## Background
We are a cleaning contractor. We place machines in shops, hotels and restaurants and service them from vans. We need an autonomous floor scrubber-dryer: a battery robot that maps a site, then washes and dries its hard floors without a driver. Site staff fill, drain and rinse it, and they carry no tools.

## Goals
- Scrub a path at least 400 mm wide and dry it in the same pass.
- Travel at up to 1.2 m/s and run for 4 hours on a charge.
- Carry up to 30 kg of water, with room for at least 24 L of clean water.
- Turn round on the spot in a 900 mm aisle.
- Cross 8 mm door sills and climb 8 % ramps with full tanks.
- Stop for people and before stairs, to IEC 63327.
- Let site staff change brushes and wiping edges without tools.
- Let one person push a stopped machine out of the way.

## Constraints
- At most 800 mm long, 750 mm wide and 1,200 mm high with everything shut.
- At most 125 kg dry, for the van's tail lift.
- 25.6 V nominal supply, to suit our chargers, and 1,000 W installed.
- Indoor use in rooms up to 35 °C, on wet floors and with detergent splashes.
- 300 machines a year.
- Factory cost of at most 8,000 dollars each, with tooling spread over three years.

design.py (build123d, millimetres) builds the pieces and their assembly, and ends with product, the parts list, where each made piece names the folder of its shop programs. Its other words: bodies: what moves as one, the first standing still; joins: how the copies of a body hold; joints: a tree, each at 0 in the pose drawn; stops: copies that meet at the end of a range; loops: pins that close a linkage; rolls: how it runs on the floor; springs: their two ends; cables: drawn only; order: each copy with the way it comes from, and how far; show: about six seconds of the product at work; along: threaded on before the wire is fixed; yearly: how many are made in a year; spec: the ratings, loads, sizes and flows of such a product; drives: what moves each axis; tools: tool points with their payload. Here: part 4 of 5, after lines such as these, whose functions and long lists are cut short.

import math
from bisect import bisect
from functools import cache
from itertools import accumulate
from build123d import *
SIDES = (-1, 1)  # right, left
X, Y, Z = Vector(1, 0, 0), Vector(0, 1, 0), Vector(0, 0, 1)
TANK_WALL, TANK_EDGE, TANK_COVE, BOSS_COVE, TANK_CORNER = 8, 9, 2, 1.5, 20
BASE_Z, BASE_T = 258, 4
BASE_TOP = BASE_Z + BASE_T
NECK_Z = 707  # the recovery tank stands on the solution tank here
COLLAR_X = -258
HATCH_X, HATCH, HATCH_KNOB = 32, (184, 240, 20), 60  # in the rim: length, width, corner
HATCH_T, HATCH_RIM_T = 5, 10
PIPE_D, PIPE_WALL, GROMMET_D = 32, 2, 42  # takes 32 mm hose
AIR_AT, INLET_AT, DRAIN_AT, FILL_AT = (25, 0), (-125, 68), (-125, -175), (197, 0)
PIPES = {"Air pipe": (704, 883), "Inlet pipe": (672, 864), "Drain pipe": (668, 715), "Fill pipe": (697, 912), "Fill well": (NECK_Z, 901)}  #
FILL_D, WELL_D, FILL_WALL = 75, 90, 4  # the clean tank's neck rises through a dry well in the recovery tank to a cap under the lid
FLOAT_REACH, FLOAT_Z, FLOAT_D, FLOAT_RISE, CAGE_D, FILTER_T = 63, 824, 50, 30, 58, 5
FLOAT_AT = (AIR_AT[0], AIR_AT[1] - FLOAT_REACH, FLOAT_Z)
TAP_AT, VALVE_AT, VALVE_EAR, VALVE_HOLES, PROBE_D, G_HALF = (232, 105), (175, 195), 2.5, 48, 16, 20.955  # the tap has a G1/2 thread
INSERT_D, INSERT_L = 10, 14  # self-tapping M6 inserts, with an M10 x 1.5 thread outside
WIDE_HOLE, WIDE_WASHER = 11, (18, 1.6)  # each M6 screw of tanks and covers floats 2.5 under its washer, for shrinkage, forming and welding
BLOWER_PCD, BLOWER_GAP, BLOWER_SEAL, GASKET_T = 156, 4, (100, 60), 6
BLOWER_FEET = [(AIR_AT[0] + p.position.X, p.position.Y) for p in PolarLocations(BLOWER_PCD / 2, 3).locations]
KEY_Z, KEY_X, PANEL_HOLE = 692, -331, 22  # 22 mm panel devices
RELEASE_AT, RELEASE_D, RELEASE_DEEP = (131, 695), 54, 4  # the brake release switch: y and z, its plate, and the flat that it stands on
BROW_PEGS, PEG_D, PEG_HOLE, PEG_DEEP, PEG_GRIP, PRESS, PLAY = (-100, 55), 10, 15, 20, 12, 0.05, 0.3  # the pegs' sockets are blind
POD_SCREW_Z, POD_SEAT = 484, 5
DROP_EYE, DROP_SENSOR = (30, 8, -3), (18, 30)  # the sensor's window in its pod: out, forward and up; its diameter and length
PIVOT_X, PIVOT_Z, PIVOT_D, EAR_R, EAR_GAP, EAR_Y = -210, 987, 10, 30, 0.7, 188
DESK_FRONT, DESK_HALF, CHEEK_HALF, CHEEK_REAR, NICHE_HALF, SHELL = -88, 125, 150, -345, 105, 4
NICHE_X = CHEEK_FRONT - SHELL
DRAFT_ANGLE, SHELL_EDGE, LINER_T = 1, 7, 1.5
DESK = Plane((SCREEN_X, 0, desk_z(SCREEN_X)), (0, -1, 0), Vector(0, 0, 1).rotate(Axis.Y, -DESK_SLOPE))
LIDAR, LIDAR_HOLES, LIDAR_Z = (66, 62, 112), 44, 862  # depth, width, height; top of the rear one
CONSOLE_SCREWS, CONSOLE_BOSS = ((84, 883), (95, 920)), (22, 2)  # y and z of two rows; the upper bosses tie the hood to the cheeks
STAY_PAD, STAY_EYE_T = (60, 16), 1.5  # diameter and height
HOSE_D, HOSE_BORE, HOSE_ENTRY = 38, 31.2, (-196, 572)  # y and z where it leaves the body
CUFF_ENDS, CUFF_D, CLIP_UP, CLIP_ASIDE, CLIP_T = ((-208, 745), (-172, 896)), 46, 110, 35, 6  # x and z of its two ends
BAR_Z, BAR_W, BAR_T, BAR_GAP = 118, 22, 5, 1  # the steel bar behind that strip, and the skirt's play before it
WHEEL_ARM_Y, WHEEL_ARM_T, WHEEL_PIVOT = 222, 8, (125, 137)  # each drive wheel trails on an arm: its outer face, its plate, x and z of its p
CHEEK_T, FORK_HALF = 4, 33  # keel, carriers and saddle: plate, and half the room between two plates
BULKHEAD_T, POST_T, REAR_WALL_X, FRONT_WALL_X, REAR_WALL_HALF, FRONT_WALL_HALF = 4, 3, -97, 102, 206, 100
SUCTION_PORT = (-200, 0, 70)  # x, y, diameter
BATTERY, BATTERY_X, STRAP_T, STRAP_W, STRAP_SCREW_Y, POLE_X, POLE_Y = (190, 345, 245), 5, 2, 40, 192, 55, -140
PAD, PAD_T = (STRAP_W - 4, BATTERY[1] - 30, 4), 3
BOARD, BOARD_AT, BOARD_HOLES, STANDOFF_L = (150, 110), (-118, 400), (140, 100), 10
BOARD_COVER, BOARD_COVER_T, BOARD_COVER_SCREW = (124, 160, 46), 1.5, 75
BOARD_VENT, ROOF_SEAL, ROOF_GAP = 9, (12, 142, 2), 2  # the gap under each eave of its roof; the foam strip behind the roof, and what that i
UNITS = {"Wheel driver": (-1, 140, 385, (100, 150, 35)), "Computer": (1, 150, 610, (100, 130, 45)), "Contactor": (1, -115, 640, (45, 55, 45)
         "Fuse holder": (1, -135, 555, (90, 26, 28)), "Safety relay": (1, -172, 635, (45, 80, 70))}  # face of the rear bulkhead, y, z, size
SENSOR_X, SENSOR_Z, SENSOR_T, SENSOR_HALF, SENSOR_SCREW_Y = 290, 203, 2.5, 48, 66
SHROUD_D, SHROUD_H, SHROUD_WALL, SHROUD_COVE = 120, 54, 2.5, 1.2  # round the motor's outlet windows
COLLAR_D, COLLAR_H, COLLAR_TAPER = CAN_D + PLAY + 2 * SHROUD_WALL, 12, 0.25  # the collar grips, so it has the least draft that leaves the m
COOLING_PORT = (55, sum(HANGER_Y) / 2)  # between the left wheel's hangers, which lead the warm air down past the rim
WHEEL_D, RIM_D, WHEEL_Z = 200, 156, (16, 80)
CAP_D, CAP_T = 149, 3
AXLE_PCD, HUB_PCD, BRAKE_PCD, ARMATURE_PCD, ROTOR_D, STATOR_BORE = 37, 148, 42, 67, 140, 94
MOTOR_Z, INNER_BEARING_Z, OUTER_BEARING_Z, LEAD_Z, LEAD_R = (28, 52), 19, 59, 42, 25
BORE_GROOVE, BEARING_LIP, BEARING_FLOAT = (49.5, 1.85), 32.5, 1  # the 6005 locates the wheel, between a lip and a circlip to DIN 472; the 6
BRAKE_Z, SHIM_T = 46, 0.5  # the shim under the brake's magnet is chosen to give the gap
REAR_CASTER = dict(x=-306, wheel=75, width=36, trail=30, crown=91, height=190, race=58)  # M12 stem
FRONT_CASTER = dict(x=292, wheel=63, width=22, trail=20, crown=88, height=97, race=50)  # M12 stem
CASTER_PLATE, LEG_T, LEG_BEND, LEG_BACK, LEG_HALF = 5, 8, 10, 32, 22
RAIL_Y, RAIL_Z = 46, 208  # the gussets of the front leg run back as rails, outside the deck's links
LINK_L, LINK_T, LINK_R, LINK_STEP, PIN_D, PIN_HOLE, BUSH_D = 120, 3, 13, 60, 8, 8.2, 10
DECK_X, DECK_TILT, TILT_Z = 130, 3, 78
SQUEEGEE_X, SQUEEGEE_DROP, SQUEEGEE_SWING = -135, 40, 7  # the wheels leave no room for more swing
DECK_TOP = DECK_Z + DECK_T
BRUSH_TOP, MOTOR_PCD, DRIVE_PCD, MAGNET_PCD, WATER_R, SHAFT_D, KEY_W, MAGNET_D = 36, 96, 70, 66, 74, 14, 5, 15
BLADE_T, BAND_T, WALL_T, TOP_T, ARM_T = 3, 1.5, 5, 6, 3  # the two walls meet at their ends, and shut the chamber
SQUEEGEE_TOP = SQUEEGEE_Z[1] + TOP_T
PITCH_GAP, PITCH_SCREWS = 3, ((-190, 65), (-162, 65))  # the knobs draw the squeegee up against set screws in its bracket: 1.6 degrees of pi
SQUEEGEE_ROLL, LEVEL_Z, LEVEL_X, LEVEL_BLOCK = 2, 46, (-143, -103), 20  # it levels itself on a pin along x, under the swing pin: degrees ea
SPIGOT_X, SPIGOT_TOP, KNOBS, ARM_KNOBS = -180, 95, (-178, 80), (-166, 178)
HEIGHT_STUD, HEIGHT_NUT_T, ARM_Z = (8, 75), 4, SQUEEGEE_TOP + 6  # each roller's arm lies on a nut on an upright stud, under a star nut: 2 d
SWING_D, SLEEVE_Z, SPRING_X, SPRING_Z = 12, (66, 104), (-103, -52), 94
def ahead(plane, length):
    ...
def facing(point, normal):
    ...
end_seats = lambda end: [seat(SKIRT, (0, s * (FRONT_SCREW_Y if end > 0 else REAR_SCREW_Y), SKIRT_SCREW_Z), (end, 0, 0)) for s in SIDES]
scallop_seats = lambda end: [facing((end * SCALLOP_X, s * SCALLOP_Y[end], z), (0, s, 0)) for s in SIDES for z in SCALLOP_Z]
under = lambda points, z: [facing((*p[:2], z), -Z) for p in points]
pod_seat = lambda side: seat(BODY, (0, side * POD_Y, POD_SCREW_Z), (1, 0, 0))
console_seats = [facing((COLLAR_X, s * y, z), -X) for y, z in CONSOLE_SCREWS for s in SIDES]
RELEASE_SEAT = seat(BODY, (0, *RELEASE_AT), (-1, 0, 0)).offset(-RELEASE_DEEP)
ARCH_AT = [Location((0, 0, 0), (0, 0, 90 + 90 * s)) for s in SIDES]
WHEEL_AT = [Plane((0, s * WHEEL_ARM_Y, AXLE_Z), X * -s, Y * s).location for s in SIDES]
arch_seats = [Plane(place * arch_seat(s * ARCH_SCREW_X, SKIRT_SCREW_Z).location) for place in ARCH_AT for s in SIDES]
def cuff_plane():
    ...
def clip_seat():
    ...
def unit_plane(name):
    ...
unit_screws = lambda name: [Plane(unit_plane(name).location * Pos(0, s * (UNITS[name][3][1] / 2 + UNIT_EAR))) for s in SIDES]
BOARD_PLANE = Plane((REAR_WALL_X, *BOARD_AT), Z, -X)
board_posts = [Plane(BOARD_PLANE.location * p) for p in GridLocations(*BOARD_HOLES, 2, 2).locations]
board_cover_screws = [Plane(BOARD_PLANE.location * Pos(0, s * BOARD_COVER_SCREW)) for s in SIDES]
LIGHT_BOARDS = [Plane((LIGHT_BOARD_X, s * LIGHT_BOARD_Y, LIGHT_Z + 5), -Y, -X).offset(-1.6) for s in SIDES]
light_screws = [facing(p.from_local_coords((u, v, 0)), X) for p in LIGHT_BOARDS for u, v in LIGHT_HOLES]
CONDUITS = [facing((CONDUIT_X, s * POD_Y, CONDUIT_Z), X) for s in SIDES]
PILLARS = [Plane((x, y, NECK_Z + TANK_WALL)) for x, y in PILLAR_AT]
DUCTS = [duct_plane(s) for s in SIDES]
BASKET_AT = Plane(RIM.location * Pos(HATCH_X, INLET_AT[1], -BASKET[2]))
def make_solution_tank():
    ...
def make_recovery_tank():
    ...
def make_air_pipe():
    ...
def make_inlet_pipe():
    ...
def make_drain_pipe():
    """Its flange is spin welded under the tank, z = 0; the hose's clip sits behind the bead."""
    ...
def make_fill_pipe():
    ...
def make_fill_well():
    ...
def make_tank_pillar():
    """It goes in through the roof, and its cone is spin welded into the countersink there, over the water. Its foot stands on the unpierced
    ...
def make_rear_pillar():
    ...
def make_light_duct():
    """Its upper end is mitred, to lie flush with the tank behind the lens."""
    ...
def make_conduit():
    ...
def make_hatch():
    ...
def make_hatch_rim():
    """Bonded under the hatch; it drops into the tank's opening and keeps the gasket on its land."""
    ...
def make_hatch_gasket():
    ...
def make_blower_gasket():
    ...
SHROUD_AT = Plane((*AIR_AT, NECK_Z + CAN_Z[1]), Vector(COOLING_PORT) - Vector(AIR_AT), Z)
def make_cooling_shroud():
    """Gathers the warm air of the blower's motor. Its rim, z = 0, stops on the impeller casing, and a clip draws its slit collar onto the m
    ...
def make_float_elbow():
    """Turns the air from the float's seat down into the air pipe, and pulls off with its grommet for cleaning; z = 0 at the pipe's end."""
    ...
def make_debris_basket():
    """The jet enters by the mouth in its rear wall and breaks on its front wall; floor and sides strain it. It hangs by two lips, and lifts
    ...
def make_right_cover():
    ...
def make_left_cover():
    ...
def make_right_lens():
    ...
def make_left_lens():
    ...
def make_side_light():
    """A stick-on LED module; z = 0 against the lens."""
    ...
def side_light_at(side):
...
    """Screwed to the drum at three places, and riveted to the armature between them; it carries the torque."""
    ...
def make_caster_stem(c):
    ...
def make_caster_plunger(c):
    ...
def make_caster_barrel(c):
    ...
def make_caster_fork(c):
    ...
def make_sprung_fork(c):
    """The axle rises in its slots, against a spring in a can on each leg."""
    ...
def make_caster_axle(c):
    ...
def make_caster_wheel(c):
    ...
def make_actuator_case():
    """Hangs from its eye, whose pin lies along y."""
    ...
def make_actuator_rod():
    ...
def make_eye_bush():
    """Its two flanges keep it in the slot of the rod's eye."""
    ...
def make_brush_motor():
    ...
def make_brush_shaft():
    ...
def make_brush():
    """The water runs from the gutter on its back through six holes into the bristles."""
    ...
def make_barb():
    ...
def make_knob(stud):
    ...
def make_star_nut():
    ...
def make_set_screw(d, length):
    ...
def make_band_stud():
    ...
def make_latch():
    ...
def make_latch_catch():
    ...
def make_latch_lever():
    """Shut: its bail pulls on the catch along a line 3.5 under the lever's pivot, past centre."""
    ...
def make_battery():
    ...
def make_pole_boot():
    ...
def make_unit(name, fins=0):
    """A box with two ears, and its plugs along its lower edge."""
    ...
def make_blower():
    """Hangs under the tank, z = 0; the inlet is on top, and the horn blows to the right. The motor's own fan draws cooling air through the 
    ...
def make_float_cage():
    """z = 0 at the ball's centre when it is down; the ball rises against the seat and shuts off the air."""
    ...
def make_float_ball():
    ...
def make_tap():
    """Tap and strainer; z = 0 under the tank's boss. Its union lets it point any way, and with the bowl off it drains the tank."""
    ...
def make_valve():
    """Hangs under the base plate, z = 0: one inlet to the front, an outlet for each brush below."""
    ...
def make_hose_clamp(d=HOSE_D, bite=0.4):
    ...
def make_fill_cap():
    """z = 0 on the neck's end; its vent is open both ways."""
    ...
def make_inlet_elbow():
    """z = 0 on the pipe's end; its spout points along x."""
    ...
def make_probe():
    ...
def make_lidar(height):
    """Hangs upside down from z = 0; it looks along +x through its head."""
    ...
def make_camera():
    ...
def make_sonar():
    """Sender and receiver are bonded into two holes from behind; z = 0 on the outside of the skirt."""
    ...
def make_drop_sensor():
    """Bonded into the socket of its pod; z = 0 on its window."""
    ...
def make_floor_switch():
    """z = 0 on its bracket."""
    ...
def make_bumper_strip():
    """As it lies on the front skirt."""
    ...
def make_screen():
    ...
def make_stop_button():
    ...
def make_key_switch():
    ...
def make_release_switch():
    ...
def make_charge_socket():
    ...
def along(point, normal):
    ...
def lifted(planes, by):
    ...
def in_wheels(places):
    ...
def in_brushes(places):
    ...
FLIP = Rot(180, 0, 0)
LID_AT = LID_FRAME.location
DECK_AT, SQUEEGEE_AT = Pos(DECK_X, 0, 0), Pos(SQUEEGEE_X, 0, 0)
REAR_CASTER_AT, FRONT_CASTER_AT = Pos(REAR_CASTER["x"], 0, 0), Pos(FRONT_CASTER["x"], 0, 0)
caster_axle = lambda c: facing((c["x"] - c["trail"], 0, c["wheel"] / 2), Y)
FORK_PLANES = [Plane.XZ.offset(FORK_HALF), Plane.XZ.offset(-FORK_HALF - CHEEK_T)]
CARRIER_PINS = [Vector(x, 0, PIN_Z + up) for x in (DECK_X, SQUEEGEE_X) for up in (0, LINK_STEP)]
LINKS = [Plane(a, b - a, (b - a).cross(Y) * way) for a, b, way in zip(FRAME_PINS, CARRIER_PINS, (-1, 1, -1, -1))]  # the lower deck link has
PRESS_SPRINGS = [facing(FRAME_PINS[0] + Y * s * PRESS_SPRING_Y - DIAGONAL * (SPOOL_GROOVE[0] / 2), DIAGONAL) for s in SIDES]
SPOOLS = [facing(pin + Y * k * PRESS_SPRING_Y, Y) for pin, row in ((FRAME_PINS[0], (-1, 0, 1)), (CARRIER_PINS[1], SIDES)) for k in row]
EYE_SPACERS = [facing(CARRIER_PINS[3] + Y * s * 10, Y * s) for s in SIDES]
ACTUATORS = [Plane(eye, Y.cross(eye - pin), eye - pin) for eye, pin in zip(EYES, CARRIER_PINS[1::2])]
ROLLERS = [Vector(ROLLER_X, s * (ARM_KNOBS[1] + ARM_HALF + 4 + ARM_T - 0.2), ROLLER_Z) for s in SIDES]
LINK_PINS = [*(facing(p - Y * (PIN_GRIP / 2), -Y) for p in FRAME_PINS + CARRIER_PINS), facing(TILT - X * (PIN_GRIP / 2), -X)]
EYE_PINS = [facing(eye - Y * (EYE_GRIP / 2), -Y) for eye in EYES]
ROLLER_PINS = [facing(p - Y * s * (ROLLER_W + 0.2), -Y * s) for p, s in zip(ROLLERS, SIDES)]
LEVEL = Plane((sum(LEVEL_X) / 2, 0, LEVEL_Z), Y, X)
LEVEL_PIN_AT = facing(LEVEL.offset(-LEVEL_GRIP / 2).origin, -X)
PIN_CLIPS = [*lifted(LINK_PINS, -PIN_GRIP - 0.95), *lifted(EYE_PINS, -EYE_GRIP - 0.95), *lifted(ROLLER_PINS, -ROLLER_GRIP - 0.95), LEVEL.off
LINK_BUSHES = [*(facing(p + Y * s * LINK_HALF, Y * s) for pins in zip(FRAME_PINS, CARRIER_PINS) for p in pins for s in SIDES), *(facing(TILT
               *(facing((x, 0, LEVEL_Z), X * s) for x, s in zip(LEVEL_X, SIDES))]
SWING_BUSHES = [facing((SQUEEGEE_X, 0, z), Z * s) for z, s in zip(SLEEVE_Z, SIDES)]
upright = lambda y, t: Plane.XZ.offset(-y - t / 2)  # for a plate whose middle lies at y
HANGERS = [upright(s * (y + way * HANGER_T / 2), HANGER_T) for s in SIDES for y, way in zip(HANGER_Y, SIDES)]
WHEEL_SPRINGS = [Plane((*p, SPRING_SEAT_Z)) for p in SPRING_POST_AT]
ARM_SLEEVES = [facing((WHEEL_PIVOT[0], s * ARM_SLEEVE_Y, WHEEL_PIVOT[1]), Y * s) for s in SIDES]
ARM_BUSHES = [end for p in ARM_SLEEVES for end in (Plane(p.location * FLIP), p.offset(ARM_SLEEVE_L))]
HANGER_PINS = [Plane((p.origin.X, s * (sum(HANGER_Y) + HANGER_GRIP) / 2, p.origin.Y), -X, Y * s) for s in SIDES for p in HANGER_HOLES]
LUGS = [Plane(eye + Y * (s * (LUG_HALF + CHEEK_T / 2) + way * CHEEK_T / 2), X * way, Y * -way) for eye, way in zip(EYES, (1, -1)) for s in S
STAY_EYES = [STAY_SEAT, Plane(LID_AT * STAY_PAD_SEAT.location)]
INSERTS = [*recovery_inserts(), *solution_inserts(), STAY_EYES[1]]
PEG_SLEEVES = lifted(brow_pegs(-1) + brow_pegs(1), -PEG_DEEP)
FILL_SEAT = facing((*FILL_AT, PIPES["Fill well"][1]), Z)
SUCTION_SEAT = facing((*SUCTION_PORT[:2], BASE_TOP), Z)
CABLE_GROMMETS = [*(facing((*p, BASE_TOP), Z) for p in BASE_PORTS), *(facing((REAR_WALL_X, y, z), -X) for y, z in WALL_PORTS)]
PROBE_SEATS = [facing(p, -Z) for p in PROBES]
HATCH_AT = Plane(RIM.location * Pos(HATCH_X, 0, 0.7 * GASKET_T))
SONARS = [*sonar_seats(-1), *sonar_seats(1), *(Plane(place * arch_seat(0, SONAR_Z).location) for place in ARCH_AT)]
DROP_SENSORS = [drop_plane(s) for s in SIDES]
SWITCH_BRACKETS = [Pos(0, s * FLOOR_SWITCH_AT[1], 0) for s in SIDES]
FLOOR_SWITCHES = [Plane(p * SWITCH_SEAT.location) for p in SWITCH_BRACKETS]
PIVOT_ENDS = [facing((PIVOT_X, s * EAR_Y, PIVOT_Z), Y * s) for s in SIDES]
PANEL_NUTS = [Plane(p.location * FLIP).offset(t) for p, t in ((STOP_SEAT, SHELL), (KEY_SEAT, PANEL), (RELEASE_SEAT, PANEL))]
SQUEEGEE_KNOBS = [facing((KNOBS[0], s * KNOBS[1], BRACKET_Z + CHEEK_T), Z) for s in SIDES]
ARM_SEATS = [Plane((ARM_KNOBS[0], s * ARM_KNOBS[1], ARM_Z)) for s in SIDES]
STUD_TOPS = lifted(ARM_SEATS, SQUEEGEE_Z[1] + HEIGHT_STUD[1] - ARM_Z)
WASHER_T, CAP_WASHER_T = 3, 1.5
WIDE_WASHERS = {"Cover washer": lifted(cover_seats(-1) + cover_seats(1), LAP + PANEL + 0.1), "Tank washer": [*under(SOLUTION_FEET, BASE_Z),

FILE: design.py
# Every screw in a metal thread takes medium thread-locker; those on plastic are tightened to 2 N m (M6) and 0.6 N m (M4) only.
SCREWS = {  # name: standard, diameter, length, where they bear
    "Cover screw": (FLANGED, 6, 16, lifted(WIDE_WASHERS["Cover washer"], WIDE_WASHER[1])),
    "Skirt screw": (FLANGED, 4, 8, [*(p for end in SIDES for p in end_seats(end) + lifted(scallop_seats(end), 0.4)), *arch_seats]),
    "Console screw": (FLANGED, 6, 14, [*lifted(console_seats, COLLAR_X - NICHE_X + CONSOLE_BOSS[1]), clip_seat().offset(CLIP_T), *lifted(map(pod_seat, SIDES), POD_SEAT), *lifted(STAY_EYES, STAY_EYE_T)]),
    "Pivot screw": ("ISO7380", 6, 12, lifted(PIVOT_ENDS, WASHER_T)),
    "Cap screw": ("ISO7380", 5, 10, in_wheels([Pos(0, 0, WHEEL_Z[1] + CAP_WASHER_T)])),
    "Tank screw": ("ISO4762", 6, 16, lifted(WIDE_WASHERS["Tank washer"], WASHER_T)),
    "Axle screw": ("ISO4762", 6, 16, in_wheels(AXLE_SCREWS)),
    "Plug screw": ("ISO4762", 6, 16, in_wheels([PLUG_SCREW])),
    "Motor screw": ("ISO4762", 6, 14, in_brushes(MOTOR_SCREWS)),
    "Blower screw": ("ISO4762", 6, 16, under(BLOWER_FEET, NECK_Z - 8)),
    "Shaft screw": ("ISO4762", 6, 16, in_brushes([Pos(0, 0, BRUSH_HUB[0][1] - WASHER_T) * FLIP])),
    "Band screw": ("ISO7380", 5, 10, lifted(FRONT_SEATS, BLADE_T + BAND_T)),
    "Drum screw": ("ISO4762", 4, 16, in_wheels(HUB_SCREWS)),
    "Sensor screw": ("ISO4762", 4, 10, [*lidar_screws(REAR_LIDAR, SHELL + LINER_T), *FRONT_LIDAR_SCREWS, *CAMERA_SCREWS]),
    "Socket screw": ("ISO4762", 4, 12, SOCKET_SEATS),
    "Unit screw": ("ISO7380", 4, 6, [*(p.offset(2) for name in UNITS for p in unit_screws(name)), *lifted(board_cover_screws, BOARD_COVER_T), *lifted(STRAP_SCREWS, STRAP_T)]),
    "Bracket screw": ("ISO7045", 3, 6, lifted(VALVE_SCREWS, VALVE_EAR) + lifted(SENSOR_SCREWS, SENSOR_T)),  # they end 0.5 under the solution tank
    "Brake screw": ("ISO4762", 3, 16, in_wheels(BRAKE_SCREWS)),
    "Armature screw": ("ISO7380", 3, 6, in_wheels(ARMATURE_SCREWS)),
    "Board screw": ("ISO7045", 3, 6, lifted(board_posts, STANDOFF_L - BULKHEAD_T + 1.6)),
    "Light screw": ("TAPPING", 2.9, 9.5, light_screws)}


def screws(name):
    standard, d, length, planes = SCREWS[name]
    screw = make_screw(d, length, standard)
    return [p.location * screw for p in planes]


def placed(places, piece):
    return [(p.location if isinstance(p, Plane) else p) * piece for p in places]


if __name__ == "__main__":
    assembly = Compound(children=[
        Location() * make_base_plate(),  # Base plate-1
        *placed(HANGERS, make_wheel_hanger()),  # Wheel hanger
        *placed(WHEEL_SPRINGS, make_spring_post()),  # Spring post
        Pos(*COOLING_PORT, BASE_TOP) * make_cooling_spigot(),  # Cooling spigot-1
        Pos(0, 0, BAR_Z) * make_bumper_bar(),  # Bumper bar-1
        *placed(SWITCH_BRACKETS, make_switch_bracket()),  # Switch bracket
        *placed(FORK_PLANES, make_keel_plate()),  # Keel plate
        Location() * make_rear_bulkhead(),  # Rear bulkhead-1
        Location() * make_front_bulkhead(),  # Front bulkhead-1
        *placed(LUGS, make_actuator_lug()),  # Actuator lug
        *placed(map(post_at, SIDES), make_cover_post()),  # Cover post
        Location() * make_caster_post(),  # Caster post-1
        Pos(REAR_CASTER["x"], 0, REAR_CASTER["height"]) * make_caster_foot(),  # Caster foot-1
        Pos(FRONT_CASTER["x"], 0, FRONT_CASTER["height"]) * make_caster_leg(),  # Caster leg-1
        *placed([Plane.XZ.offset(y) for y in (RAIL_Y, -RAIL_Y - CHEEK_T)], make_caster_gusset()),  # Caster gusset
        *placed([post_at(s) * p.location for s in SIDES for p in POST_NUTS], make_flanged(6, CLINCH_D, 0.9, 11, 4)),  # Post nut
        REAR_CASTER_AT * make_caster_barrel(REAR_CASTER),  # Rear caster barrel-1
        REAR_CASTER_AT * make_caster_plunger(REAR_CASTER),  # Rear caster stem-1
        REAR_CASTER_AT * make_caster_fork(REAR_CASTER),  # Rear caster fork-1
        caster_axle(REAR_CASTER).location * make_caster_wheel(REAR_CASTER),  # Rear caster wheel-1
        FRONT_CASTER_AT * make_caster_stem(FRONT_CASTER),  # Front caster stem-1
        FRONT_CASTER_AT * make_sprung_fork(FRONT_CASTER),  # Front caster fork-1
        caster_axle(FRONT_CASTER).location * make_caster_axle(FRONT_CASTER),  # Front caster axle-1
        caster_axle(FRONT_CASTER).location * make_caster_wheel(FRONT_CASTER),  # Front caster wheel-1
        *placed([Pos(c["x"], 0, c["height"] + t) for c, t in ((REAR_CASTER, CASTER_PLATE), (FRONT_CASTER, LEG_T))], make_nut(12, 18, 14.4)),  # Caster nut

        *placed([upright(y, WHEEL_ARM_T) for _, y in SPRING_POST_AT], make_wheel_arm()),  # Wheel arm
        *placed(ARM_SLEEVES, make_arm_sleeve()),  # Arm sleeve
        *placed(ARM_BUSHES, make_flanged(SWING_D, 14 + PRESS, 11, 20, 1)),  # Arm bush
        *placed(HANGER_PINS, make_hanger_pin()),  # Hanger pin
        *placed(lifted(HANGER_PINS, HANGER_GROOVE[0] + 0.1), make_e_clip(9, 18.5, 1.1)),  # Hanger clip
        *placed(WHEEL_SPRINGS, make_wheel_spring()),  # Wheel spring
        *placed(WHEEL_AT, make_axle()),  # Axle
        *placed(WHEEL_AT, make_hub_cover()),  # Hub cover
        *placed(WHEEL_AT, make_stator_carrier()),  # Stator carrier
        *placed(WHEEL_AT, make_drum()),  # Drum
        *placed(WHEEL_AT, make_tyre()),  # Tyre
        *placed(in_wheels([Pos(0, 0, WHEEL_Z[1] - CAP_T)]), make_wheel_cap()),  # Wheel cap
        *placed(WHEEL_AT, make_stator()),  # Wheel stator
        *placed(WHEEL_AT, make_ring(125.5, ROTOR_D - 0.1, *MOTOR_Z)),  # Wheel rotor
        *placed(in_wheels([Pos(0, 0, INNER_BEARING_Z)]), make_race(25, 32, True)),  # Inner bearing inner ring
        *placed(in_wheels([Pos(0, 0, INNER_BEARING_Z)]), make_race(32.1, 47, False)),  # Inner bearing outer ring
        *placed(in_wheels([Pos(0, 0, OUTER_BEARING_Z)]), make_race(17, 24.4, True)),  # Outer bearing inner ring
        *placed(in_wheels([Pos(0, 0, OUTER_BEARING_Z)]), make_race(24.5, 40, False)),  # Outer bearing outer ring
        *placed(WHEEL_AT, make_shaft_seal()),  # Shaft seal
        *placed(WHEEL_AT, make_lead_seal()),  # Lead seal
        *placed(WHEEL_AT, make_hub_plug()),  # Hub plug
        *placed(WHEEL_AT, make_circlip()),  # Circlip
        *placed(WHEEL_AT, make_bore_circlip()),  # Bore circlip
        *placed(WHEEL_AT, make_ring(17.4, 21.8, OUTER_BEARING_Z - BEARING_FLOAT, OUTER_BEARING_Z)),  # Bearing wave washer
        *placed(in_wheels([Pos(0, 0, BRAKE_Z)]), make_brake_shim()),  # Brake shim
        *placed(in_wheels([Pos(0, 0, WHEEL_Z[1])]), make_ring(5.3, 25, 0, CAP_WASHER_T)),  # Cap washer
        *placed(WHEEL_AT, make_brake()),  # Brake magnet
        *placed(WHEEL_AT, make_armature()),  # Brake armature
        *placed(WHEEL_AT, make_brake_spring()),  # Brake spring
        *placed(WHEEL_AT, make_ring(58.1, 68, BEARING_LIP - 6, BEARING_LIP)),  # Encoder ring
        *placed(WHEEL_AT, make_drilled_ring(33, 70, (BEARING_LIP + 1, 38), BRAKE_SCREWS, 3)),  # Encoder head

        *placed(LINKS, make_link()),  # Link
        *placed(LINK_BUSHES, make_flanged(PIN_D, BUSH_D + PRESS, 3, 15, 1)),  # Link bush
        *placed(LINK_PINS, make_link_pin()),  # Link pin
        *placed(EYE_PINS, make_eye_pin()),  # Eye pin
        *placed(PIN_CLIPS, make_e_clip(6, 12, 0.7)),  # Pin clip
        *placed(PRESS_SPRINGS, make_press_spring()),  # Press spring
        *placed(SPOOLS, make_spring_spool()),  # Spring spool
        *placed([facing(p, Y) for p in CARRIER_PINS[1::2]], make_eye_bush()),  # Eye bush
        *placed(EYE_SPACERS, make_ring(PIN_HOLE, 12, 0, 18)),  # Eye spacer
        *placed(ACTUATORS, make_actuator_case()),  # Actuator case
        *placed([Plane(pin, a.x_dir, a.z_dir) for a, pin in zip(ACTUATORS, CARRIER_PINS[1::2])], make_actuator_rod()),  # Actuator rod
        *placed([Pos(x, 0, 0) * p.location for x in (DECK_X, SQUEEGEE_X) for p in FORK_PLANES], make_carrier_cheek()),  # Carrier cheek
        DECK_AT * make_deck_carrier(),  # Deck carrier-1
        DECK_AT * make_deck_saddle(),  # Deck saddle-1
        Location() * make_deck_plate(),  # Deck plate-1
        *placed(BRUSH_AT, make_splash_guard()),  # Splash guard
        *placed(BRUSH_AT, make_brush_motor()),  # Brush gearmotor
        *placed(BRUSH_AT, make_brush_shaft()),  # Brush shaft
        *placed(BRUSH_AT, make_brush_hub()),  # Brush hub
        *placed(in_brushes(DRIVE_PINS), make_ring(0, 6, 0, 16)),  # Drive pin
        *placed(in_brushes(MAGNETS), make_ring(0, MAGNET_D, 0, 4)),  # Brush magnet
        *placed([*in_brushes([Pos(0, 0, BRUSH_HUB[0][1]) * FLIP]), *PIVOT_ENDS], make_ring(6.4, 17, 0, WASHER_T)),  # Thick washer
        *placed(BRUSH_AT, make_brush()),  # Brush
        *placed(BRUSH_AT, make_drilled_ring(40.3, 92, (BRUSH_TOP - 2, BRUSH_TOP), DRIVE_PINS, 6.4)),  # Brush catch plate
        *placed([Pos(*p, DECK_TOP) for p in WATER_AT], make_barb()),  # Water barb

        SQUEEGEE_AT * make_squeegee_carrier(),  # Squeegee carrier-1
        SQUEEGEE_AT * make_swing_sleeve(),  # Swing sleeve-1
        *placed(SWING_BUSHES, make_flanged(SWING_D, 14 + PRESS, 11, 20, 1)),  # Swing bush
        SQUEEGEE_AT * make_swing_pin(),  # Swing pin-1
        Pos(SQUEEGEE_X, 0, SLEEVE_Z[1] + 1.3) * make_e_clip(9, 18.5, 1.1),  # Swing clip-1
        Location() * make_squeegee_bracket(),  # Squeegee bracket-1
        LEVEL.offset((LEVEL_X[0] - LEVEL_X[1]) / 2).location * make_level_block(),  # Level block-1
        *placed([LEVEL.offset(-LEVEL_FORK / 2 - ARM_T), LEVEL.offset(LEVEL_FORK / 2)], make_level_lug()),  # Level lug
        LEVEL_PIN_AT.location * make_level_pin(),  # Level pin-1
        *placed(lifted(PITCH_SEATS, 12 - CHEEK_T - PITCH_GAP), make_set_screw(5, 12)),  # Pitch screw
        *placed(PITCH_SEATS, make_nut(5, 8, 2.5)),  # Pitch nut
        along((SPRING_HOOKS[0], 0, SPRING_Z), X) * make_centring_spring(),  # Centring spring-1
        Location() * make_squeegee_top(),  # Squeegee top-1
        Location() * make_rear_wall(),  # Rear wall-1
        Location() * make_front_wall(),  # Front wall-1
        Pos(SPIGOT_X, 0, SQUEEGEE_TOP) * make_hose_spigot(),  # Hose spigot-1
        Location() * make_rear_blade(),  # Rear blade-1
        Location() * make_front_blade(),  # Front blade-1
        Location() * make_long_band(),  # Long band-1
        Location() * make_short_band(),  # Short band-1
        Location() * make_front_band(),  # Front band-1
        *placed(STUD_SEATS, make_band_stud()),  # Band stud
        LATCH_SEAT.location * make_latch(),  # Band latch-1
        LATCH_SEAT.location * make_latch_lever(),  # Latch lever-1
        LATCH_SEAT.location * make_latch_catch(),  # Latch catch-1
        *placed([*SQUEEGEE_KNOBS, ahead(HATCH_AT, HATCH_KNOB).offset(HATCH_T)], make_knob(12)),  # Knob
        Pos(0, -ARM_KNOBS[1], 0) * make_right_roller_arm(),  # Right roller arm-1
        Pos(0, ARM_KNOBS[1], 0) * make_left_roller_arm(),  # Left roller arm-1
        *placed(lifted(ARM_PINS, -5), make_ring(0, 4, 0, 20)),  # Arm pin
        *placed(STUD_TOPS, make_ring(0, HEIGHT_STUD[0], -HEIGHT_STUD[1], 0)),  # Height stud
        *placed([*lifted(ARM_SEATS, -HEIGHT_NUT_T), *lifted(STUD_TOPS, -HEIGHT_NUT_T - 2)], make_nut(HEIGHT_STUD[0], 13, HEIGHT_NUT_T)),  # Height nut
        *placed(lifted(ARM_SEATS, ARM_T), make_star_nut()),  # Star nut
        *placed([facing(p, Y * -s) for p, s in zip(ROLLERS, SIDES)], make_roller()),  # Roller
        *placed(ROLLER_PINS, make_roller_pin()),  # Roller pin

        Pos(BATTERY_X, 0, BASE_TOP) * make_battery(),  # Battery-1
        Pos(BATTERY_X + POLE_X, POLE_Y, BASE_TOP + BATTERY[2]) * make_pole_boot(),  # Pole boot-1
        Pos(BATTERY_X, 0, BASE_TOP) * make_battery_strap(),  # Battery strap-1
        Pos(BATTERY_X, 0, BASE_TOP + BATTERY[2] - 1) * make_battery_pad(),  # Battery pad-1
        unit_plane("Wheel driver").location * make_unit("Wheel driver", 9),  # Wheel driver-1
        unit_plane("Computer").location * make_unit("Computer", 9),  # Computer-1
        unit_plane("Contactor").location * make_unit("Contactor"),  # Contactor-1
        unit_plane("Fuse holder").location * make_unit("Fuse holder"),  # Fuse holder-1
        unit_plane("Safety relay").location * make_unit("Safety relay"),  # Safety relay-1
        *placed(lifted(board_posts, -BULKHEAD_T), make_ring(3, 4.2, 0, STANDOFF_L)),  # Standoff
        BOARD_PLANE.offset(STANDOFF_L - BULKHEAD_T).location * make_main_board(),  # Main board-1
        BOARD_PLANE.location * make_board_cover(),  # Board cover-1
        BOARD_PLANE.location * Pos(BOARD_COVER[1] / 2 + BOARD_VENT + 3 * BOARD_COVER_T + ROOF_SEAL[0] / 2, 0, ROOF_GAP - PAD_T) * make_roof_seal(),  # Roof seal-1
        *placed(CABLE_GROMMETS, make_port_grommet()),  # Cable grommet
        *placed([SUCTION_SEAT], make_port_grommet(SUCTION_PORT[2])),  # Hose grommet
        SENSOR_FRAME.location * make_sensor_bracket(),  # Sensor bracket-1
        FRONT_LIDAR.location * make_lidar(78),  # Front lidar-1
        REAR_LIDAR.location * make_lidar(LIDAR[2]),  # Rear lidar-1
        Pos(CAMERA_AT) * make_camera(),  # Depth camera-1
        *placed(SONARS, make_sonar()),  # Sonar

        *placed(DROP_SENSORS, make_drop_sensor()),  # Drop sensor
        *placed(FLOOR_SWITCHES, make_floor_switch()),  # Floor switch
        *placed(lifted(FLOOR_SWITCHES, -POST_T - 4), make_nut(DROP_SENSOR[0], 24, 4)),  # Switch nut
        Location() * make_charge_socket(),  # Charge socket-1

        Location() * make_solution_tank(),  # Solution tank-1
        Location() * make_recovery_tank(),  # Recovery tank-1
        *placed(INSERTS, make_insert()),  # Tank insert
        *placed(CONDUITS, make_conduit()),  # Conduit
        along((*TAP_AT, BASE_TOP), -Z) * make_flanged(G_HALF, 25, 10, 38, BASE_T),  # Tap boss-1
        TAP.location * make_tap(),  # Tap-1
        VALVE.location * make_valve(),  # Water valve-1
        *placed(PROBE_SEATS, make_probe()),  # Level probe
        along((*AIR_AT, PIPES["Air pipe"][1] - TANK_WALL), -Z) * make_flanged(HOSE_BORE, GROMMET_D + 0.8, TANK_WALL, 50, 3),  # Pipe grommet-1
        FILL_SEAT.location * make_flanged(FILL_D - 0.8, WELL_D - 2 * FILL_WALL + 0.8, 12, WELL_D, 3),  # Fill grommet-1
        *placed(PEG_SLEEVES, make_ring(PEG_D - 0.4, PEG_HOLE + 0.6, 0, PEG_GRIP)),  # Peg sleeve
        *placed(PILLARS[:2], make_tank_pillar()),  # Tank pillar
        PILLARS[2].location * make_rear_pillar(),  # Rear pillar-1
        *placed(DUCTS, make_light_duct()),  # Light duct
        Pos(*FILL_AT, PIPES["Fill well"][0]) * make_fill_well(),  # Fill well-1
        Pos(*AIR_AT, PIPES["Air pipe"][0]) * make_air_pipe(),  # Air pipe-1
        Pos(*INLET_AT, PIPES["Inlet pipe"][0]) * make_inlet_pipe(),  # Inlet pipe-1
        Pos(*INLET_AT, PIPES["Inlet pipe"][1]) * make_inlet_elbow(),  # Inlet elbow-1
        Pos(*DRAIN_AT, NECK_Z) * make_drain_pipe(),  # Drain pipe-1
        Pos(*FILL_AT, PIPES["Fill pipe"][0]) * make_fill_pipe(),  # Fill pipe-1
        Pos(*FILL_AT, PIPES["Fill pipe"][1]) * make_fill_cap(),  # Fill plug-1
        Location((*AIR_AT, PIPES["Air pipe"][1]), -90) * make_float_elbow(),  # Float elbow-1
        Pos(FLOAT_AT) * make_float_cage(),  # Float cage-1
        Pos(FLOAT_AT) * make_float_ball(),  # Float ball-1
        Pos(FLOAT_AT) * make_ring(CAGE_D - 1, CAGE_D + 2 * FILTER_T, -FLOAT_D / 2, FLOAT_D),  # Air filter-1
        BASKET_AT.location * make_debris_basket(),  # Debris basket-1
        Pos(*AIR_AT, NECK_Z) * make_blower(),  # Blower-1
        Pos(*AIR_AT, NECK_Z - GASKET_T) * make_blower_gasket(),  # Blower gasket-1
        SHROUD_AT.location * make_cooling_shroud(),  # Cooling shroud-1
        SHROUD_AT.offset(1 - SHROUD_H - COLLAR_H).location * Rot(0, 0, 90) * make_hose_clamp(COLLAR_D, PRESS),  # Shroud clamp-1
        HATCH_AT.location * make_hatch(),  # Hatch-1
        HATCH_AT.offset(-HATCH_RIM_T).location * make_hatch_rim(),  # Hatch rim-1
        HATCH_AT.offset(-GASKET_T).location * make_hatch_gasket(),  # Hatch gasket-1
        ahead(HATCH_AT, HATCH_KNOB).location * FLIP * make_nut(6, 10, 7),  # Hatch nut-1
        Location() * make_drain_hose(),  # Drain hose-1
        Pos(*DRAIN_AT, PIPES["Drain pipe"][0] + 12) * make_hose_clamp(),  # Hose clamp-1
        cuff_plane()[0].location * make_drain_cuff(),  # Drain cuff-1
        cuff_plane()[0].offset(CUFF_L).location * make_plug(HOSE_D, CUFF_D),  # Drain plug-1
        Location() * make_hose_clip(),  # Hose clip-1

        Location() * make_right_cover(),  # Right cover-1
        Location() * make_left_cover(),  # Left cover-1
        Location() * make_right_lens(),  # Right lens-1
        Location() * make_left_lens(),  # Left lens-1
        *placed(map(side_light_at, SIDES), make_side_light()),  # Side light
        Location() * make_fascia(),  # Fascia-1
        Location() * make_rear_diffuser(),  # Rear diffuser-1
        *placed(LIGHT_BOARDS, make_light_board()),  # Light board
        Location() * make_right_brow_lens(),  # Right brow lens-1
        Location() * make_left_brow_lens(),  # Left brow lens-1
        Location() * make_right_brow_strip(),  # Right brow strip-1
        Location() * make_left_brow_strip(),  # Left brow strip-1
        Location() * make_right_pod(),  # Right pod-1
        Location() * make_left_pod(),  # Left pod-1
        Location() * make_rear_skirt(),  # Rear skirt-1
        Location() * make_front_skirt(),  # Front skirt-1
        Location() * make_bumper_strip(),  # Bumper strip-1
        *placed(ARCH_AT, make_arch_panel()),  # Arch panel
        Location() * make_console_back(),  # Console back-1
        Location() * make_desk(),  # Desk-1
        Location() * make_slot_liner(),  # Slot liner-1
        DESK.offset(-SHELL).location * make_screen(),  # Screen-1
        STOP_SEAT.location * make_stop_button(),  # Stop button-1
        KEY_SEAT.location * make_key_switch(),  # Key switch-1
        RELEASE_SEAT.location * make_release_switch(),  # Release switch-1
        RELEASE_SEAT.location * make_ring(PANEL_HOLE + PLAY, RELEASE_D, 0, 2),  # Release plate-1
        *placed(PANEL_NUTS, make_ring(PANEL_HOLE, 28, 0, 5)),  # Panel nut
        LID_AT * make_lid(),  # Lid-1
        *placed(lifted(PIVOT_ENDS, -EAR_Y), make_lid_bush()),  # Lid bush
        STAY_EYES[1].location * make_stay_pad(),  # Stay pad-1
        *placed(STAY_EYES, make_ring(6.4, 16, 0, STAY_EYE_T)),  # Stay eye
        PIVOT.location * make_lid_shaft(),  # Lid shaft-1
        *placed(lifted(PIVOT_ENDS, DESK_HALF - EAR_Y + 0.15), make_ring(10.5, 20, 0, 0.5)),  # Wave washer

        *placed(WIDE_WASHERS["Cover washer"], make_ring(6.4, WIDE_WASHER[0], 0, WIDE_WASHER[1])),  # Cover washer
        *placed(WIDE_WASHERS["Tank washer"], make_ring(6.4, 17, 0, WASHER_T)),  # Tank washer
        *screws("Cover screw"),  # Cover screw
        *screws("Skirt screw"),  # Skirt screw
        *screws("Console screw"),  # Console screw
        *screws("Pivot screw"),  # Pivot screw
        *screws("Cap screw"),  # Cap screw
        *screws("Tank screw"),  # Tank screw
        *screws("Axle screw"),  # Axle screw
        *screws("Plug screw"),  # Plug screw
        *screws("Motor screw"),  # Motor screw
        *screws("Blower screw"),  # Blower screw
        *screws("Shaft screw"),  # Shaft screw
        *screws("Band screw"),  # Band screw
        *screws("Drum screw"),  # Drum screw
        *screws("Sensor screw"),  # Sensor screw
        *screws("Socket screw"),  # Socket screw
        *screws("Unit screw"),  # Unit screw
        *screws("Bracket screw"),  # Bracket screw
        *screws("Brake screw"),  # Brake screw
        *screws("Armature screw"),  # Armature screw
        *screws("Board screw"),  # Board screw
        *screws("Light screw"),  # Light screw
    ])

# ---------------------------------------------------------------- product

def each(name, *numbers):
    """Copies by number; one number n alone gives the first n."""
    return [f"{name}-{k}" for k in (range(1, numbers[0] + 1) if len(numbers) == 1 else numbers)]


def made(material, finish, *names, **words):
    return {name: {"folder": name.lower().replace(" ", "_"), "material": material, "finish": finish, **words} for name in names}


def bought(what, finish, material, grams, *threads):
    return {"bought": what, "finish": finish, "material": material, "grams": grams, **({"threads": [t for group in threads for t in group]} if threads else {})}


def thread(d, pitch, places, start, end, male=False):
    planes = [Plane(p) if isinstance(p, Location) else p for p in places]
    return [{"male": male, "d": d, "pitch": pitch, "from": xyz(p.offset(start).origin), "to": xyz(p.offset(end).origin)} for p in planes]


xyz = lambda v: [round(c, 4) for c in Vector(v)]
ORIGIN = [Plane.XY]
WHITE, BLACK, RED, FRAME = "#f1f1f3 plastic", "#17171a plastic", "#a3261f plastic", "black paint"
MOTOR = "frameless outer-rotor brushless motor 140 x 24, 24 V 100 W, 8 N m rated, 24 N m peak"
BRAKE = "permanent-magnet holding brake 84, 24 V 14 W, 16 N m, closed without power, its armature riveted to a leaf spring"
ENCODER = "magnetic ring encoder 68, 5 V, 14 bit, two independent channels"
ACTUATOR = "linear actuator 24 V 60 W, 750 N, self-locking, with a captive bush in a slotted rod eye, end switches and potentiometer, stroke 60"
GEARMOTOR = "DC gear motor 24 V 200 W, 180 rpm, keyed shaft 14"
REAR_UNIT = "spring-loaded swivel caster 75 with M12 stem, 130 to 190 N over 15 of travel, 90 kg, non-marking"
FRONT_UNIT = "spring-loaded swivel caster 63 with M12 stem, 340 to 490 N over 15 of travel, 100 kg, polyurethane"
LATCH = "toggle latch with sprung bail and catch, weld-on, 400 N"
RELEASE = "hold-to-run rotary switch 22 with backing plate, 24 V 6 A, one make contact, spring return to off"
DISC = "disc brush 230 (9 inch), polypropylene bristles, with steel catch plate"
FLOAT = "float valve with ball 50 in a cage, for vacuum tanks"

PIECES = {
    **made("mild steel S235", FRAME, "Base plate", "Wheel hanger", "Keel plate", "Rear bulkhead", "Front bulkhead", "Actuator lug", "Cover post", "Caster post", "Caster foot", "Caster leg", "Caster gusset",
           "Battery strap", "Sensor bracket", "Link", "Carrier cheek", "Deck carrier", "Squeegee carrier", "Swing sleeve", "Squeegee bracket", "Right roller arm", "Left roller arm"),
    **made("mild steel S235", "#77777c paint", "Deck plate", "Deck saddle", "Splash guard"),
    **made("stainless steel 304", "stainless steel", "Squeegee top", "Rear wall", "Front wall", "Hose spigot", "Long band", "Short band", "Front band", "Swing pin", "Centring spring", "Press spring", "Debris basket"),
    **made("stainless steel 303", "stainless steel", "Axle", "Link pin", "Eye pin", "Roller pin", "Lid shaft"),
    **made("aluminium 6061-T6", "aluminium", "Hub cover", "Stator carrier", "Drum", "Brush hub"),
    **made("aluminium 5052-H32", "aluminium", "Board cover"), **made("aluminium 5052-H32", FRAME, "Slot liner"),
    **made("HDPE", WHITE, "Solution tank", threads=thread(PROBE_D, 1.5, PROBE_SEATS[:1], 0, -TANK_WALL)),
    **made("HDPE", WHITE, "Recovery tank", threads=thread(PROBE_D, 1.5, PROBE_SEATS[1:], 0, -TANK_WALL)),
    **made("HDPE", WHITE, "Conduit", "Light duct", "Tank pillar", "Rear pillar", *PIPES), **made("PVC", BLACK, "Drain cuff"),
    **made("ABS", WHITE, "Right cover", "Left cover"),
    **made("ABS", BLACK, "Fascia", "Rear skirt", "Front skirt", "Arch panel", "Wheel cap", "Console back", "Desk"),
    **made("ABS", RED, "Lid", "Lid bush", "Stay pad"),
    **made("acrylic", "#b23a36 plastic", "Right lens", "Left lens"),
    **made("acrylic", "clear", "Hatch", "Hatch rim"),
    **made("PA12", BLACK, "Hose clip"),
    **made("PA12", WHITE, "Right pod", "Left pod", "Float elbow"),
    **made("resin", "white plastic", "Rear diffuser", "Right brow lens", "Left brow lens"),
    **made("acetal (POM)", "grey plastic", "Roller", "Spring spool"),
    **made("rubber", "#242426 rubber", "Tyre"),
    **made("rubber NR", "#b8ae5c rubber", "Rear blade", "Front blade"),
    **made("foam", "black foam", "Hatch gasket", "Blower gasket", "Battery pad", "Roof seal"),
    **made("FR4", "green", "Main board", "Light board"),
    **made("mild steel S235", FRAME, "Wheel arm", "Arm sleeve", "Spring post", "Bumper bar", "Switch bracket", "Level lug"),
    **made("stainless steel 304", "stainless steel", "Wheel spring", "Level block", "Brake shim"), **made("stainless steel 303", "stainless steel", "Hanger pin", "Level pin"),
    **made("PP V0", BLACK, "Cooling shroud"), **made("mild steel S235", FRAME, "Cooling spigot"),
    **{name: {"bought": f"{standard} {'M' * (standard != 'TAPPING')}{d}x{length}", "finish": "stainless steel"}
       for name, (standard, d, length, _) in SCREWS.items() if standard != FLANGED},
    **{name: bought(f"flanged button head screw {standard}, M{d} x {length}", "blackened steel", "stainless steel 304", round(d * d * length / 100, 1), thread(d, {4: 0.7, 6: 1}[d], ORIGIN, 0, -length, True))
       for name, (standard, d, length, _) in SCREWS.items() if standard == FLANGED},
    **{name: {"bought": what, "finish": "stainless steel"} for name, what in (
        ("Caster nut", "ISO7040 M12"), ("Hatch nut", "ISO7040 M6"), ("Pin clip", "DIN6799 6"), ("Swing clip", "DIN6799 9"), ("Drive pin", "ISO2338 6x16"), ("Arm pin", "ISO2338 4x20"),
        ("Hanger clip", "DIN6799 9"), ("Pitch screw", "ISO4026 M5x12"), ("Pitch nut", "ISO4035 M5"), ("Height stud", "ROD M{}x{}".format(*HEIGHT_STUD)), ("Height nut", "ISO4035 M8"))},
    "Brush magnet": {"bought": "MAGNET 15x4"}, "Standoff": {"bought": f"STANDOFF M3x{STANDOFF_L}"},
    "Post nut": {"bought": "CLINCH M6"},
    "Inner bearing inner ring": {"bought": "BEARING 6005"}, "Inner bearing outer ring": {"bought": "BEARING 6005"},
    "Outer bearing inner ring": {"bought": "BEARING 6203"}, "Outer bearing outer ring": {"bought": "BEARING 6203"},
    **{name: bought("washer DIN 7349 M6, 6.4 x 17 x 3", "stainless steel", "stainless steel 304", 5) for name in ("Thick washer", "Tank washer")},
    "Cap washer": bought("mudguard washer M5, 5.3 x 25 x 1.5", "zinc steel", "mild steel S235", 5.5),
    "Circlip": {**bought("circlip DIN 471 for a 22 shaft, 1.2 thick", "blackened steel", "spring steel", 1.5), "flexible": True},
    "Bore circlip": {**bought("circlip DIN 472 for a 47 bore, 1.75 thick", "blackened steel", "spring steel", 6), "flexible": True},
    "Bearing wave washer": bought("wave spring washer 17.4 x 21.8, 2.5 high when free, 60 N at 1", "stainless steel", "stainless spring steel 301", 0.5),
    "Cover washer": bought("washer DIN 9021 M6, 6.4 x 18 x 1.6", "stainless steel", "stainless steel 304", 2.8),
    "Pole boot": bought("insulating boot for an 18 battery pole", "red rubber", "rubber EPDM", 4),
    "Eye bush": bought(ACTUATOR, "dark grey plastic", "PA6-GF30", 0.9),
    "Eye spacer": bought("spacer sleeve 8.2 x 12 x 18", "white plastic", "PA6", 1.3),
    "Stay eye": bought("M6 eye of the lid's lanyard, coated stainless wire 2, 560 long", "stainless steel", "stainless steel 304", 2),
    "Lead seal": bought("five-hole sealing insert for an 11 bore", "black rubber", "rubber NBR", 2),
    "Hub plug": bought("keyed inline motor connector IP67, 3 x 20 A and 8 signal poles, in a holder with an M6 insert", "black plastic", "PA6-GF30", 30, thread(6, 1, [PLUG_SCREW], -WHEEL_ARM_T, -WHEEL_ARM_T - 10)),
    "Peg sleeve": bought("rubber sleeve for a 10 peg and a 15 hole", "black rubber", "rubber EPDM", 1.5),
    "Fill grommet": bought("pipe grommet 75 for an 82 bore", "black rubber", "rubber EPDM", 20),
    "Inlet elbow": bought("socket-fusion bend 32, 90 degrees", WHITE, "HDPE", 25),
    "Air filter": bought("washable open-cell foam filter sleeve for a 58 float cage", "blue foam", "foam", 3),
    "Wave washer": bought("wave spring washer 10.5 x 20, 1.6 high when free, 80 N at 0.5", "stainless steel", "stainless spring steel 301", 0.5),
    "Hose clamp": bought("worm-drive hose clip 32 to 50, 9 wide", "stainless steel", "stainless steel 304", 18),
    "Shroud clamp": bought("worm-drive hose clip 80 to 100, 9 wide", "stainless steel", "stainless steel 304", 28),
    "Shaft seal": bought("radial shaft seal 30 x 47 x 7", "black rubber", "rubber NBR", 9),
    "Wheel stator": bought(MOTOR, "copper", "electrical steel M270-35A", 850), "Wheel rotor": bought(MOTOR, "steel", "mild steel S235", 550),
    "Brake magnet": bought(BRAKE, "zinc steel", "mild steel S235", 520), "Brake armature": bought(BRAKE, "zinc steel", "mild steel S235", 110),
    "Brake spring": bought(BRAKE, "blackened steel", "spring steel", 10),
    "Encoder ring": bought(ENCODER, "black plastic", "mild steel S235", 35), "Encoder head": bought(ENCODER, "green plastic", "aluminium 6061-T6", 40, thread(3, 0.5, BRAKE_SCREWS, -12, -16.5)),
    "Rear caster stem": bought(REAR_UNIT, "zinc steel", "mild steel S235", 280),
    "Rear caster barrel": bought(REAR_UNIT, "zinc steel", "mild steel S235", 300, thread(12, 1.75, ORIGIN, REAR_CASTER["height"], REAR_CASTER["height"] + 24, True)),
    "Rear caster fork": bought(REAR_UNIT, "#3a3a3e paint", "mild steel S235", 240), "Rear caster wheel": bought(REAR_UNIT, "#5c5c64 plastic", "PA6", 150),
    "Front caster stem": bought(FRONT_UNIT, "zinc steel", "mild steel S235", 80, thread(12, 1.75, ORIGIN, FRONT_CASTER["height"], FRONT_CASTER["height"] + 24, True)),
    "Front caster fork": bought(FRONT_UNIT, "zinc steel", "mild steel S235", 290), "Front caster axle": bought(FRONT_UNIT, "zinc steel", "mild steel S235", 20),
    "Front caster wheel": bought(FRONT_UNIT, "#c08a3c plastic", "PA6", 75),
    "Link bush": bought("flanged polymer plain bearing 8 x 10 x 4", "dark grey plastic", "PA6-GF30", 0.4),
    **{name: bought("flanged polymer plain bearing 12 x 14 x 12", "dark grey plastic", "PA6-GF30", 1) for name in ("Swing bush", "Arm bush")},
    "Actuator case": bought(ACTUATOR, "dark grey plastic", "aluminium 6061-T6", 750), "Actuator rod": bought(ACTUATOR, "stainless steel", "stainless steel 304", 150),
    "Brush gearmotor": bought(GEARMOTOR, "black paint", "mild steel S235", 3400), "Brush shaft": bought(GEARMOTOR, "steel", "steel C45", 60, thread(6, 1, ORIGIN, 27, 44)),
    "Brush": bought(DISC, "#23267d plastic", "PP", 560), "Brush catch plate": bought(DISC, "zinc steel", "mild steel S235", 80),
    "Water barb": bought("hose barb 8, M10x1", "brass", "brass C360", 16, thread(10, 1, ORIGIN, 0, -10, True)),
    "Knob": bought("star knob 46, M6x12 stud", "#d8cf2a plastic", "PA6", 24, thread(6, 1, ORIGIN, 0, -12, True)),
    "Star nut": bought("star knob 46, with an M8 brass bush right through", "#d8cf2a plastic", "PA6", 24, thread(HEIGHT_STUD[0], 1.25, ORIGIN, 0, 28)),
    **{name: bought(LATCH, "stainless steel", "stainless steel 304", grams) for name, grams in (("Band latch", 14), ("Latch lever", 25), ("Latch catch", 6))},
    "Band stud": bought("low-head shoulder screw M5, shoulder 6 x 5", "stainless steel", "stainless steel 304", 3, thread(5, 0.8, ORIGIN, 0, -WALL_T, True)),
    "Battery": bought("LiFePO4 battery 25.6 V 100 Ah, with protection circuit, thermistor and CAN", "dark grey plastic", "ABS", 22000),
    "Wheel driver": bought("two-channel servo driver 24 V 2 x 25 A, IP65, CAN, with safe torque off, safe stop, safely limited torque, encoder outputs, brake outputs and a brake release input", "black paint", "aluminium 6061-T6", 650),
    "Computer": bought("fanless navigation computer 24 V 25 W, with inertial unit, Wi-Fi and 4G", "black paint", "aluminium 6061-T6", 900),
    "Contactor": bought("contactor 24 V 100 A, with auxiliary contact", "black plastic", "PA6-GF30", 380),
    "Fuse holder": bought("fuse holder with fuses 60 A, 30 A, 5 A and 3 A, 32 V", "black plastic", "PA6-GF30", 90),
    "Safety relay": bought("configurable safety relay 24 V 6 A, PL d, twelve safe inputs, two safe 4 to 20 mA inputs, speed and direction monitor for two encoders, eight safe outputs", "yellow plastic", "PC", 240),
    "Bumper strip": bought("self-adhesive safety contact strip 22 x 9, with 8.2 kohm end resistor", "#1c1c1e rubber", "rubber EPDM", 120),
    "Cable grommet": bought("push-in cable grommet for a 50 hole", "black rubber", "rubber EPDM", 6),
    "Hose grommet": bought("push-in grommet for a 70 hole", "black rubber", "rubber EPDM", 9),
    "Pipe grommet": bought("pipe grommet 32 for a 42 hole", "black rubber", "rubber EPDM", 10),
    "Front lidar": bought("2D safety lidar 24 V 4 W, 270 degrees, with four switched fields and two safe outputs that come on again by themselves", "black plastic", "PC", 260, thread(4, 0.7, [Plane((-20, s * LIDAR_HOLES / 2, 0)) for s in SIDES], 0, -9)),
    "Rear lidar": bought("2D lidar 24 V 4 W, 25 m", "black plastic", "PC", 400, thread(4, 0.7, lidar_screws(Plane.XY, 0), 0, -9)),
    "Depth camera": bought("stereo depth camera, USB, 5 V 2 W", "dark grey plastic", "aluminium 6061-T6", 75, thread(4, 0.7, under([(0, s * 37) for s in SIDES], 0), 0, -9)),
    "Sonar": bought("ultrasonic range sensor 5 V, sender and receiver", "#222226 plastic", "ABS", 18),
    "Drop sensor": bought("laser distance sensor 24 V 0.5 W, 18 across, 1 degree beam, 50 to 1500 within 10, 4 to 20 mA, 200 readings a second", "black plastic", "ABS", 12),
    "Floor switch": bought("laser distance switch 24 V 0.5 W, M18x1, on only while it sees floor between 240 and 315", "black plastic", "ABS", 15, thread(DROP_SENSOR[0], 1, ORIGIN, 0, -DROP_SENSOR[1], True)),
    "Switch nut": bought("sensor nut M18x1", "black plastic", "PA6", 1, thread(DROP_SENSOR[0], 1, ORIGIN, 0, 4)),
    "Charge socket": bought("charging contact block 30 V 30 A, with blocking diode", "#101012 plastic", "PA6-GF30", 190, thread(4, 0.7, SOCKET_SEATS, -BASE_T, -BASE_T - 10)),
    "Tank insert": bought("self-tapping threaded insert M6, M10 x 1.5 outside, 14 long", "brass", "brass C360", 5,
                          thread(6, 1, ORIGIN, -0.1, -INSERT_L) + thread(INSERT_D, -1.5, ORIGIN, -0.1, -INSERT_L, True)),
    "Tap boss": bought("spin-weld boss G1/2", WHITE, "HDPE", 5, thread(G_HALF, 1.814, ORIGIN, BASE_T, -10)),
    "Tap": bought("ball tap G1/2 with union, strainer bowl and barb 10", "grey plastic", "PP", 110, thread(G_HALF, 1.814, ORIGIN, 0, 12, True)),
    "Water valve": bought("solenoid valve 24 V 8 W, one inlet 10 and two outlets 8", "black plastic", "PA6-GF30", 180),
    "Level probe": bought("capacitive level probe 5 V, M16x1.5 with seal", "white plastic", "PP", 30, thread(PROBE_D, 1.5, ORIGIN, 0, -10, True)),
    "Fill plug": bought("vented filler plug for a 67 bore", "blue rubber", "rubber EPDM", 45), "Drain plug": bought("sealing plug for a 38 bore", "black rubber", "rubber EPDM", 22),
    "Float cage": bought(FLOAT, "grey plastic", "ABS", 40), "Float ball": bought(FLOAT, "white plastic", "PP", 10),
    "Blower": bought("tangential bypass vacuum motor 24 V 280 W, 8.8 kPa, with thermal cut-out", "zinc steel", "mild steel S235", 1900),
    "Drain hose": bought("drain hose 32 bore, 870 long", "#141416 rubber", "rubber EPDM", 330),
    "Side light": bought("stick-on LED module 24 V 1 W", "white plastic", "PC", 6),
    "Right brow strip": bought("flexible LED strip 24 V 1.5 W, in a silicone sleeve", "white rubber", "silicone", 3), "Left brow strip": bought("flexible LED strip 24 V 1.5 W, in a silicone sleeve", "white rubber", "silicone", 3),
    "Screen": bought("touch screen 7 inch, 12 V 4 W, with cover glass", "#aab6e6 plastic", "glass", 260),
    "Stop button": bought("emergency stop button 22, three break contacts, 24 V 6 A", "#8c1c18 plastic", "PA6", 45, thread(PANEL_HOLE, 1, ORIGIN, 0, -12, True)),
    "Key switch": bought("key switch 22, three poles, 24 V 10 A: push, off, on, and start against a spring; the key stays in at push", "chrome", "zinc", 50, thread(PANEL_HOLE, 1, ORIGIN, 0, -12, True)),
    "Release switch": bought(RELEASE, "black plastic", "PA6", 40, thread(PANEL_HOLE, 1, ORIGIN, 0, -12, True)), "Release plate": bought(RELEASE, "#d8cf2a plastic", "PA6", 4),
    "Panel nut": bought("ring nut M22x1", "black plastic", "PA6", 2, thread(PANEL_HOLE, 1, ORIGIN, 0, 5))}


def wheel(k):
    return [*(f"{name}-{k}" for name in ("Tyre", "Drum", "Hub cover", "Wheel cap", "Cap screw", "Cap washer", "Wheel rotor", "Inner bearing outer ring", "Outer bearing outer ring", "Shaft seal", "Bore circlip", "Brake spring", "Encoder ring")),
            *each("Drum screw", 6 * k)[-6:], *each("Armature screw", 3 * k)[-3:]]


def wheel_arm(k):
    return [*(f"{name}-{k}" for name in ("Wheel arm", "Arm sleeve", "Axle", "Stator carrier", "Wheel stator", "Inner bearing inner ring", "Outer bearing inner ring", "Bearing wave washer", "Lead seal", "Hub plug", "Plug screw",
                                         "Circlip", "Brake shim", "Brake magnet", "Encoder head")),
            *each("Arm bush", 2 * k)[-2:], *each("Axle screw", 4 * k)[-4:], *each("Brake screw", 3 * k)[-3:]]


def brush(k):
    return [*(f"{name}-{k}" for name in ("Brush", "Brush catch plate", "Brush hub", "Brush shaft", "Thick washer", "Shaft screw")), *each("Drive pin", 3 * k)[-3:], *each("Brush magnet", 3 * k)[-3:]]


link = lambda k: [f"Link-{k}", *each("Link bush", 4 * k)[-4:]]
BODIES = {
    "frame": ["Base plate-1"], "right wheel arm": wheel_arm(1), "left wheel arm": wheel_arm(2),
    "right wheel": wheel(1), "left wheel": wheel(2), "right armature": ["Brake armature-1"], "left armature": ["Brake armature-2"],
    "rear stem": ["Rear caster stem-1"], "rear fork": ["Rear caster fork-1"], "rear caster": ["Rear caster wheel-1"],
    "front fork": ["Front caster fork-1"], "front axle": ["Front caster axle-1"], "front caster": ["Front caster wheel-1"],
    "lower deck link": link(1), "upper deck link": link(2), "deck actuator": ["Actuator case-1"], "deck rod": ["Actuator rod-1", "Eye bush-1"],
    "deck carrier": ["Deck carrier-1", *each("Carrier cheek", 1, 2), *each("Link pin", 5, 6), *each("Pin clip", 5, 6), *each("Link bush", 17, 18), *each("Spring spool", 4, 5)],
    "deck": ["Deck plate-1", "Deck saddle-1", "Link pin-9", "Pin clip-9", *each("Splash guard", 2), *each("Brush gearmotor", 2), *each("Motor screw", 8), *each("Water barb", 2)],
    "right brush": brush(1), "left brush": brush(2),
    "lower squeegee link": link(3), "upper squeegee link": link(4), "squeegee actuator": ["Actuator case-2"], "squeegee rod": ["Actuator rod-2", "Eye bush-2"],
    "squeegee carrier": ["Squeegee carrier-1", *each("Carrier cheek", 3, 4), "Swing sleeve-1", *each("Swing bush", 2), *each("Link pin", 7, 8), *each("Pin clip", 7, 8), *each("Eye spacer", 2)],
    "squeegee pivot": ["Swing pin-1", "Swing clip-1", "Level block-1", *each("Link bush", 19, 20)],
    "squeegee": [*(f"{name}-1" for name in ("Squeegee top", "Squeegee bracket", "Level pin", "Rear wall", "Front wall", "Hose spigot", "Rear blade", "Front blade", "Long band", "Short band", "Front band",
                                           "Band latch", "Latch lever", "Latch catch", "Right roller arm", "Left roller arm")),
                 *(copy for name in ("Knob", "Star nut", "Height stud", "Arm pin", "Roller pin", "Level lug") for copy in each(name, 2)),
                 *(copy for name in ("Band screw", "Band stud", "Height nut", "Pitch screw", "Pitch nut") for copy in each(name, 4)), *each("Pin clip", 12, 13, 14)],
    "right roller": ["Roller-1"], "left roller": ["Roller-2"], "float": ["Float ball-1"],
    "lid": ["Lid-1", *each("Lid bush", 2), "Stay pad-1", "Tank insert-23", "Stay eye-2", "Console screw-9"]}

join = lambda how, base, *others: [[copy, base, how] for copy in others]
JOINS = [
    *join("weld", "Base plate-1", *each("Wheel hanger", 4), *each("Keel plate", 2), *each("Cover post", 2), "Rear bulkhead-1", "Front bulkhead-1", "Caster post-1", "Caster leg-1", *each("Caster gusset", 2)),
    *join("weld", "Base plate-1", *each("Spring post", 2), *each("Switch bracket", 2), "Cooling spigot-1"), *join("weld", "Bumper bar-1", "Caster leg-1", *each("Wheel hanger", 2, 4)),
    *join("weld", "Caster leg-1", *each("Caster gusset", 2)), *join("press", "Cover post-1", *each("Post nut", 1, 2)), *join("press", "Cover post-2", *each("Post nut", 3, 4)),
    *join("weld", "Front bulkhead-1", *each("Actuator lug", 1, 2)), *join("weld", "Rear bulkhead-1", *each("Actuator lug", 3, 4)), *join("weld", "Caster post-1", "Caster foot-1"),
    *join("weld", "Deck plate-1", "Deck saddle-1", *each("Splash guard", 2)), *join("weld", "Squeegee bracket-1", *each("Level lug", 2)),
    *join("weld", "Level block-1", "Swing pin-1"), *join("press", "Level block-1", *each("Link bush", 19, 20)),
    *join("weld", "Deck carrier-1", *each("Carrier cheek", 1, 2)), *join("weld", "Squeegee carrier-1", "Swing sleeve-1", *each("Carrier cheek", 3, 4)),

    *join("weld", "Squeegee top-1", "Rear wall-1", "Front wall-1", "Hose spigot-1"), *join("weld", "Long band-1", "Band latch-1"), *join("weld", "Short band-1", "Latch catch-1"),
    *join("weld", "Solution tank-1", "Tap boss-1", "Fill pipe-1", *each("Conduit", 2)), ["Inlet elbow-1", "Inlet pipe-1", "weld"],
    *join("weld", "Recovery tank-1", "Air pipe-1", "Inlet pipe-1", "Drain pipe-1", "Fill well-1", *each("Tank pillar", 2), "Rear pillar-1", *each("Light duct", 2)),
    *(pair for k in (1, 2) for pair in (
        *join("weld", f"Wheel arm-{k}", f"Arm sleeve-{k}"), *join("press", f"Arm sleeve-{k}", *each("Arm bush", 2 * k)[-2:]),
        *join("press", f"Axle-{k}", f"Stator carrier-{k}", f"Inner bearing inner ring-{k}", f"Lead seal-{k}"),
        *join("press", f"Hub cover-{k}", f"Inner bearing outer ring-{k}", f"Shaft seal-{k}"), *join("press", f"Drum-{k}", f"Outer bearing outer ring-{k}"),
        *join("glue", f"Drum-{k}", f"Wheel rotor-{k}", f"Tyre-{k}"), *join("glue", f"Stator carrier-{k}", f"Wheel stator-{k}"), *join("glue", f"Hub cover-{k}", f"Encoder ring-{k}"),
        *join("press", f"Brush hub-{k}", *each("Drive pin", 3 * k)[-3:]), *join("glue", f"Brush hub-{k}", *each("Brush magnet", 3 * k)[-3:]), *join("magnet", f"Brush catch plate-{k}", *each("Brush magnet", 3 * k)[-3:]))),
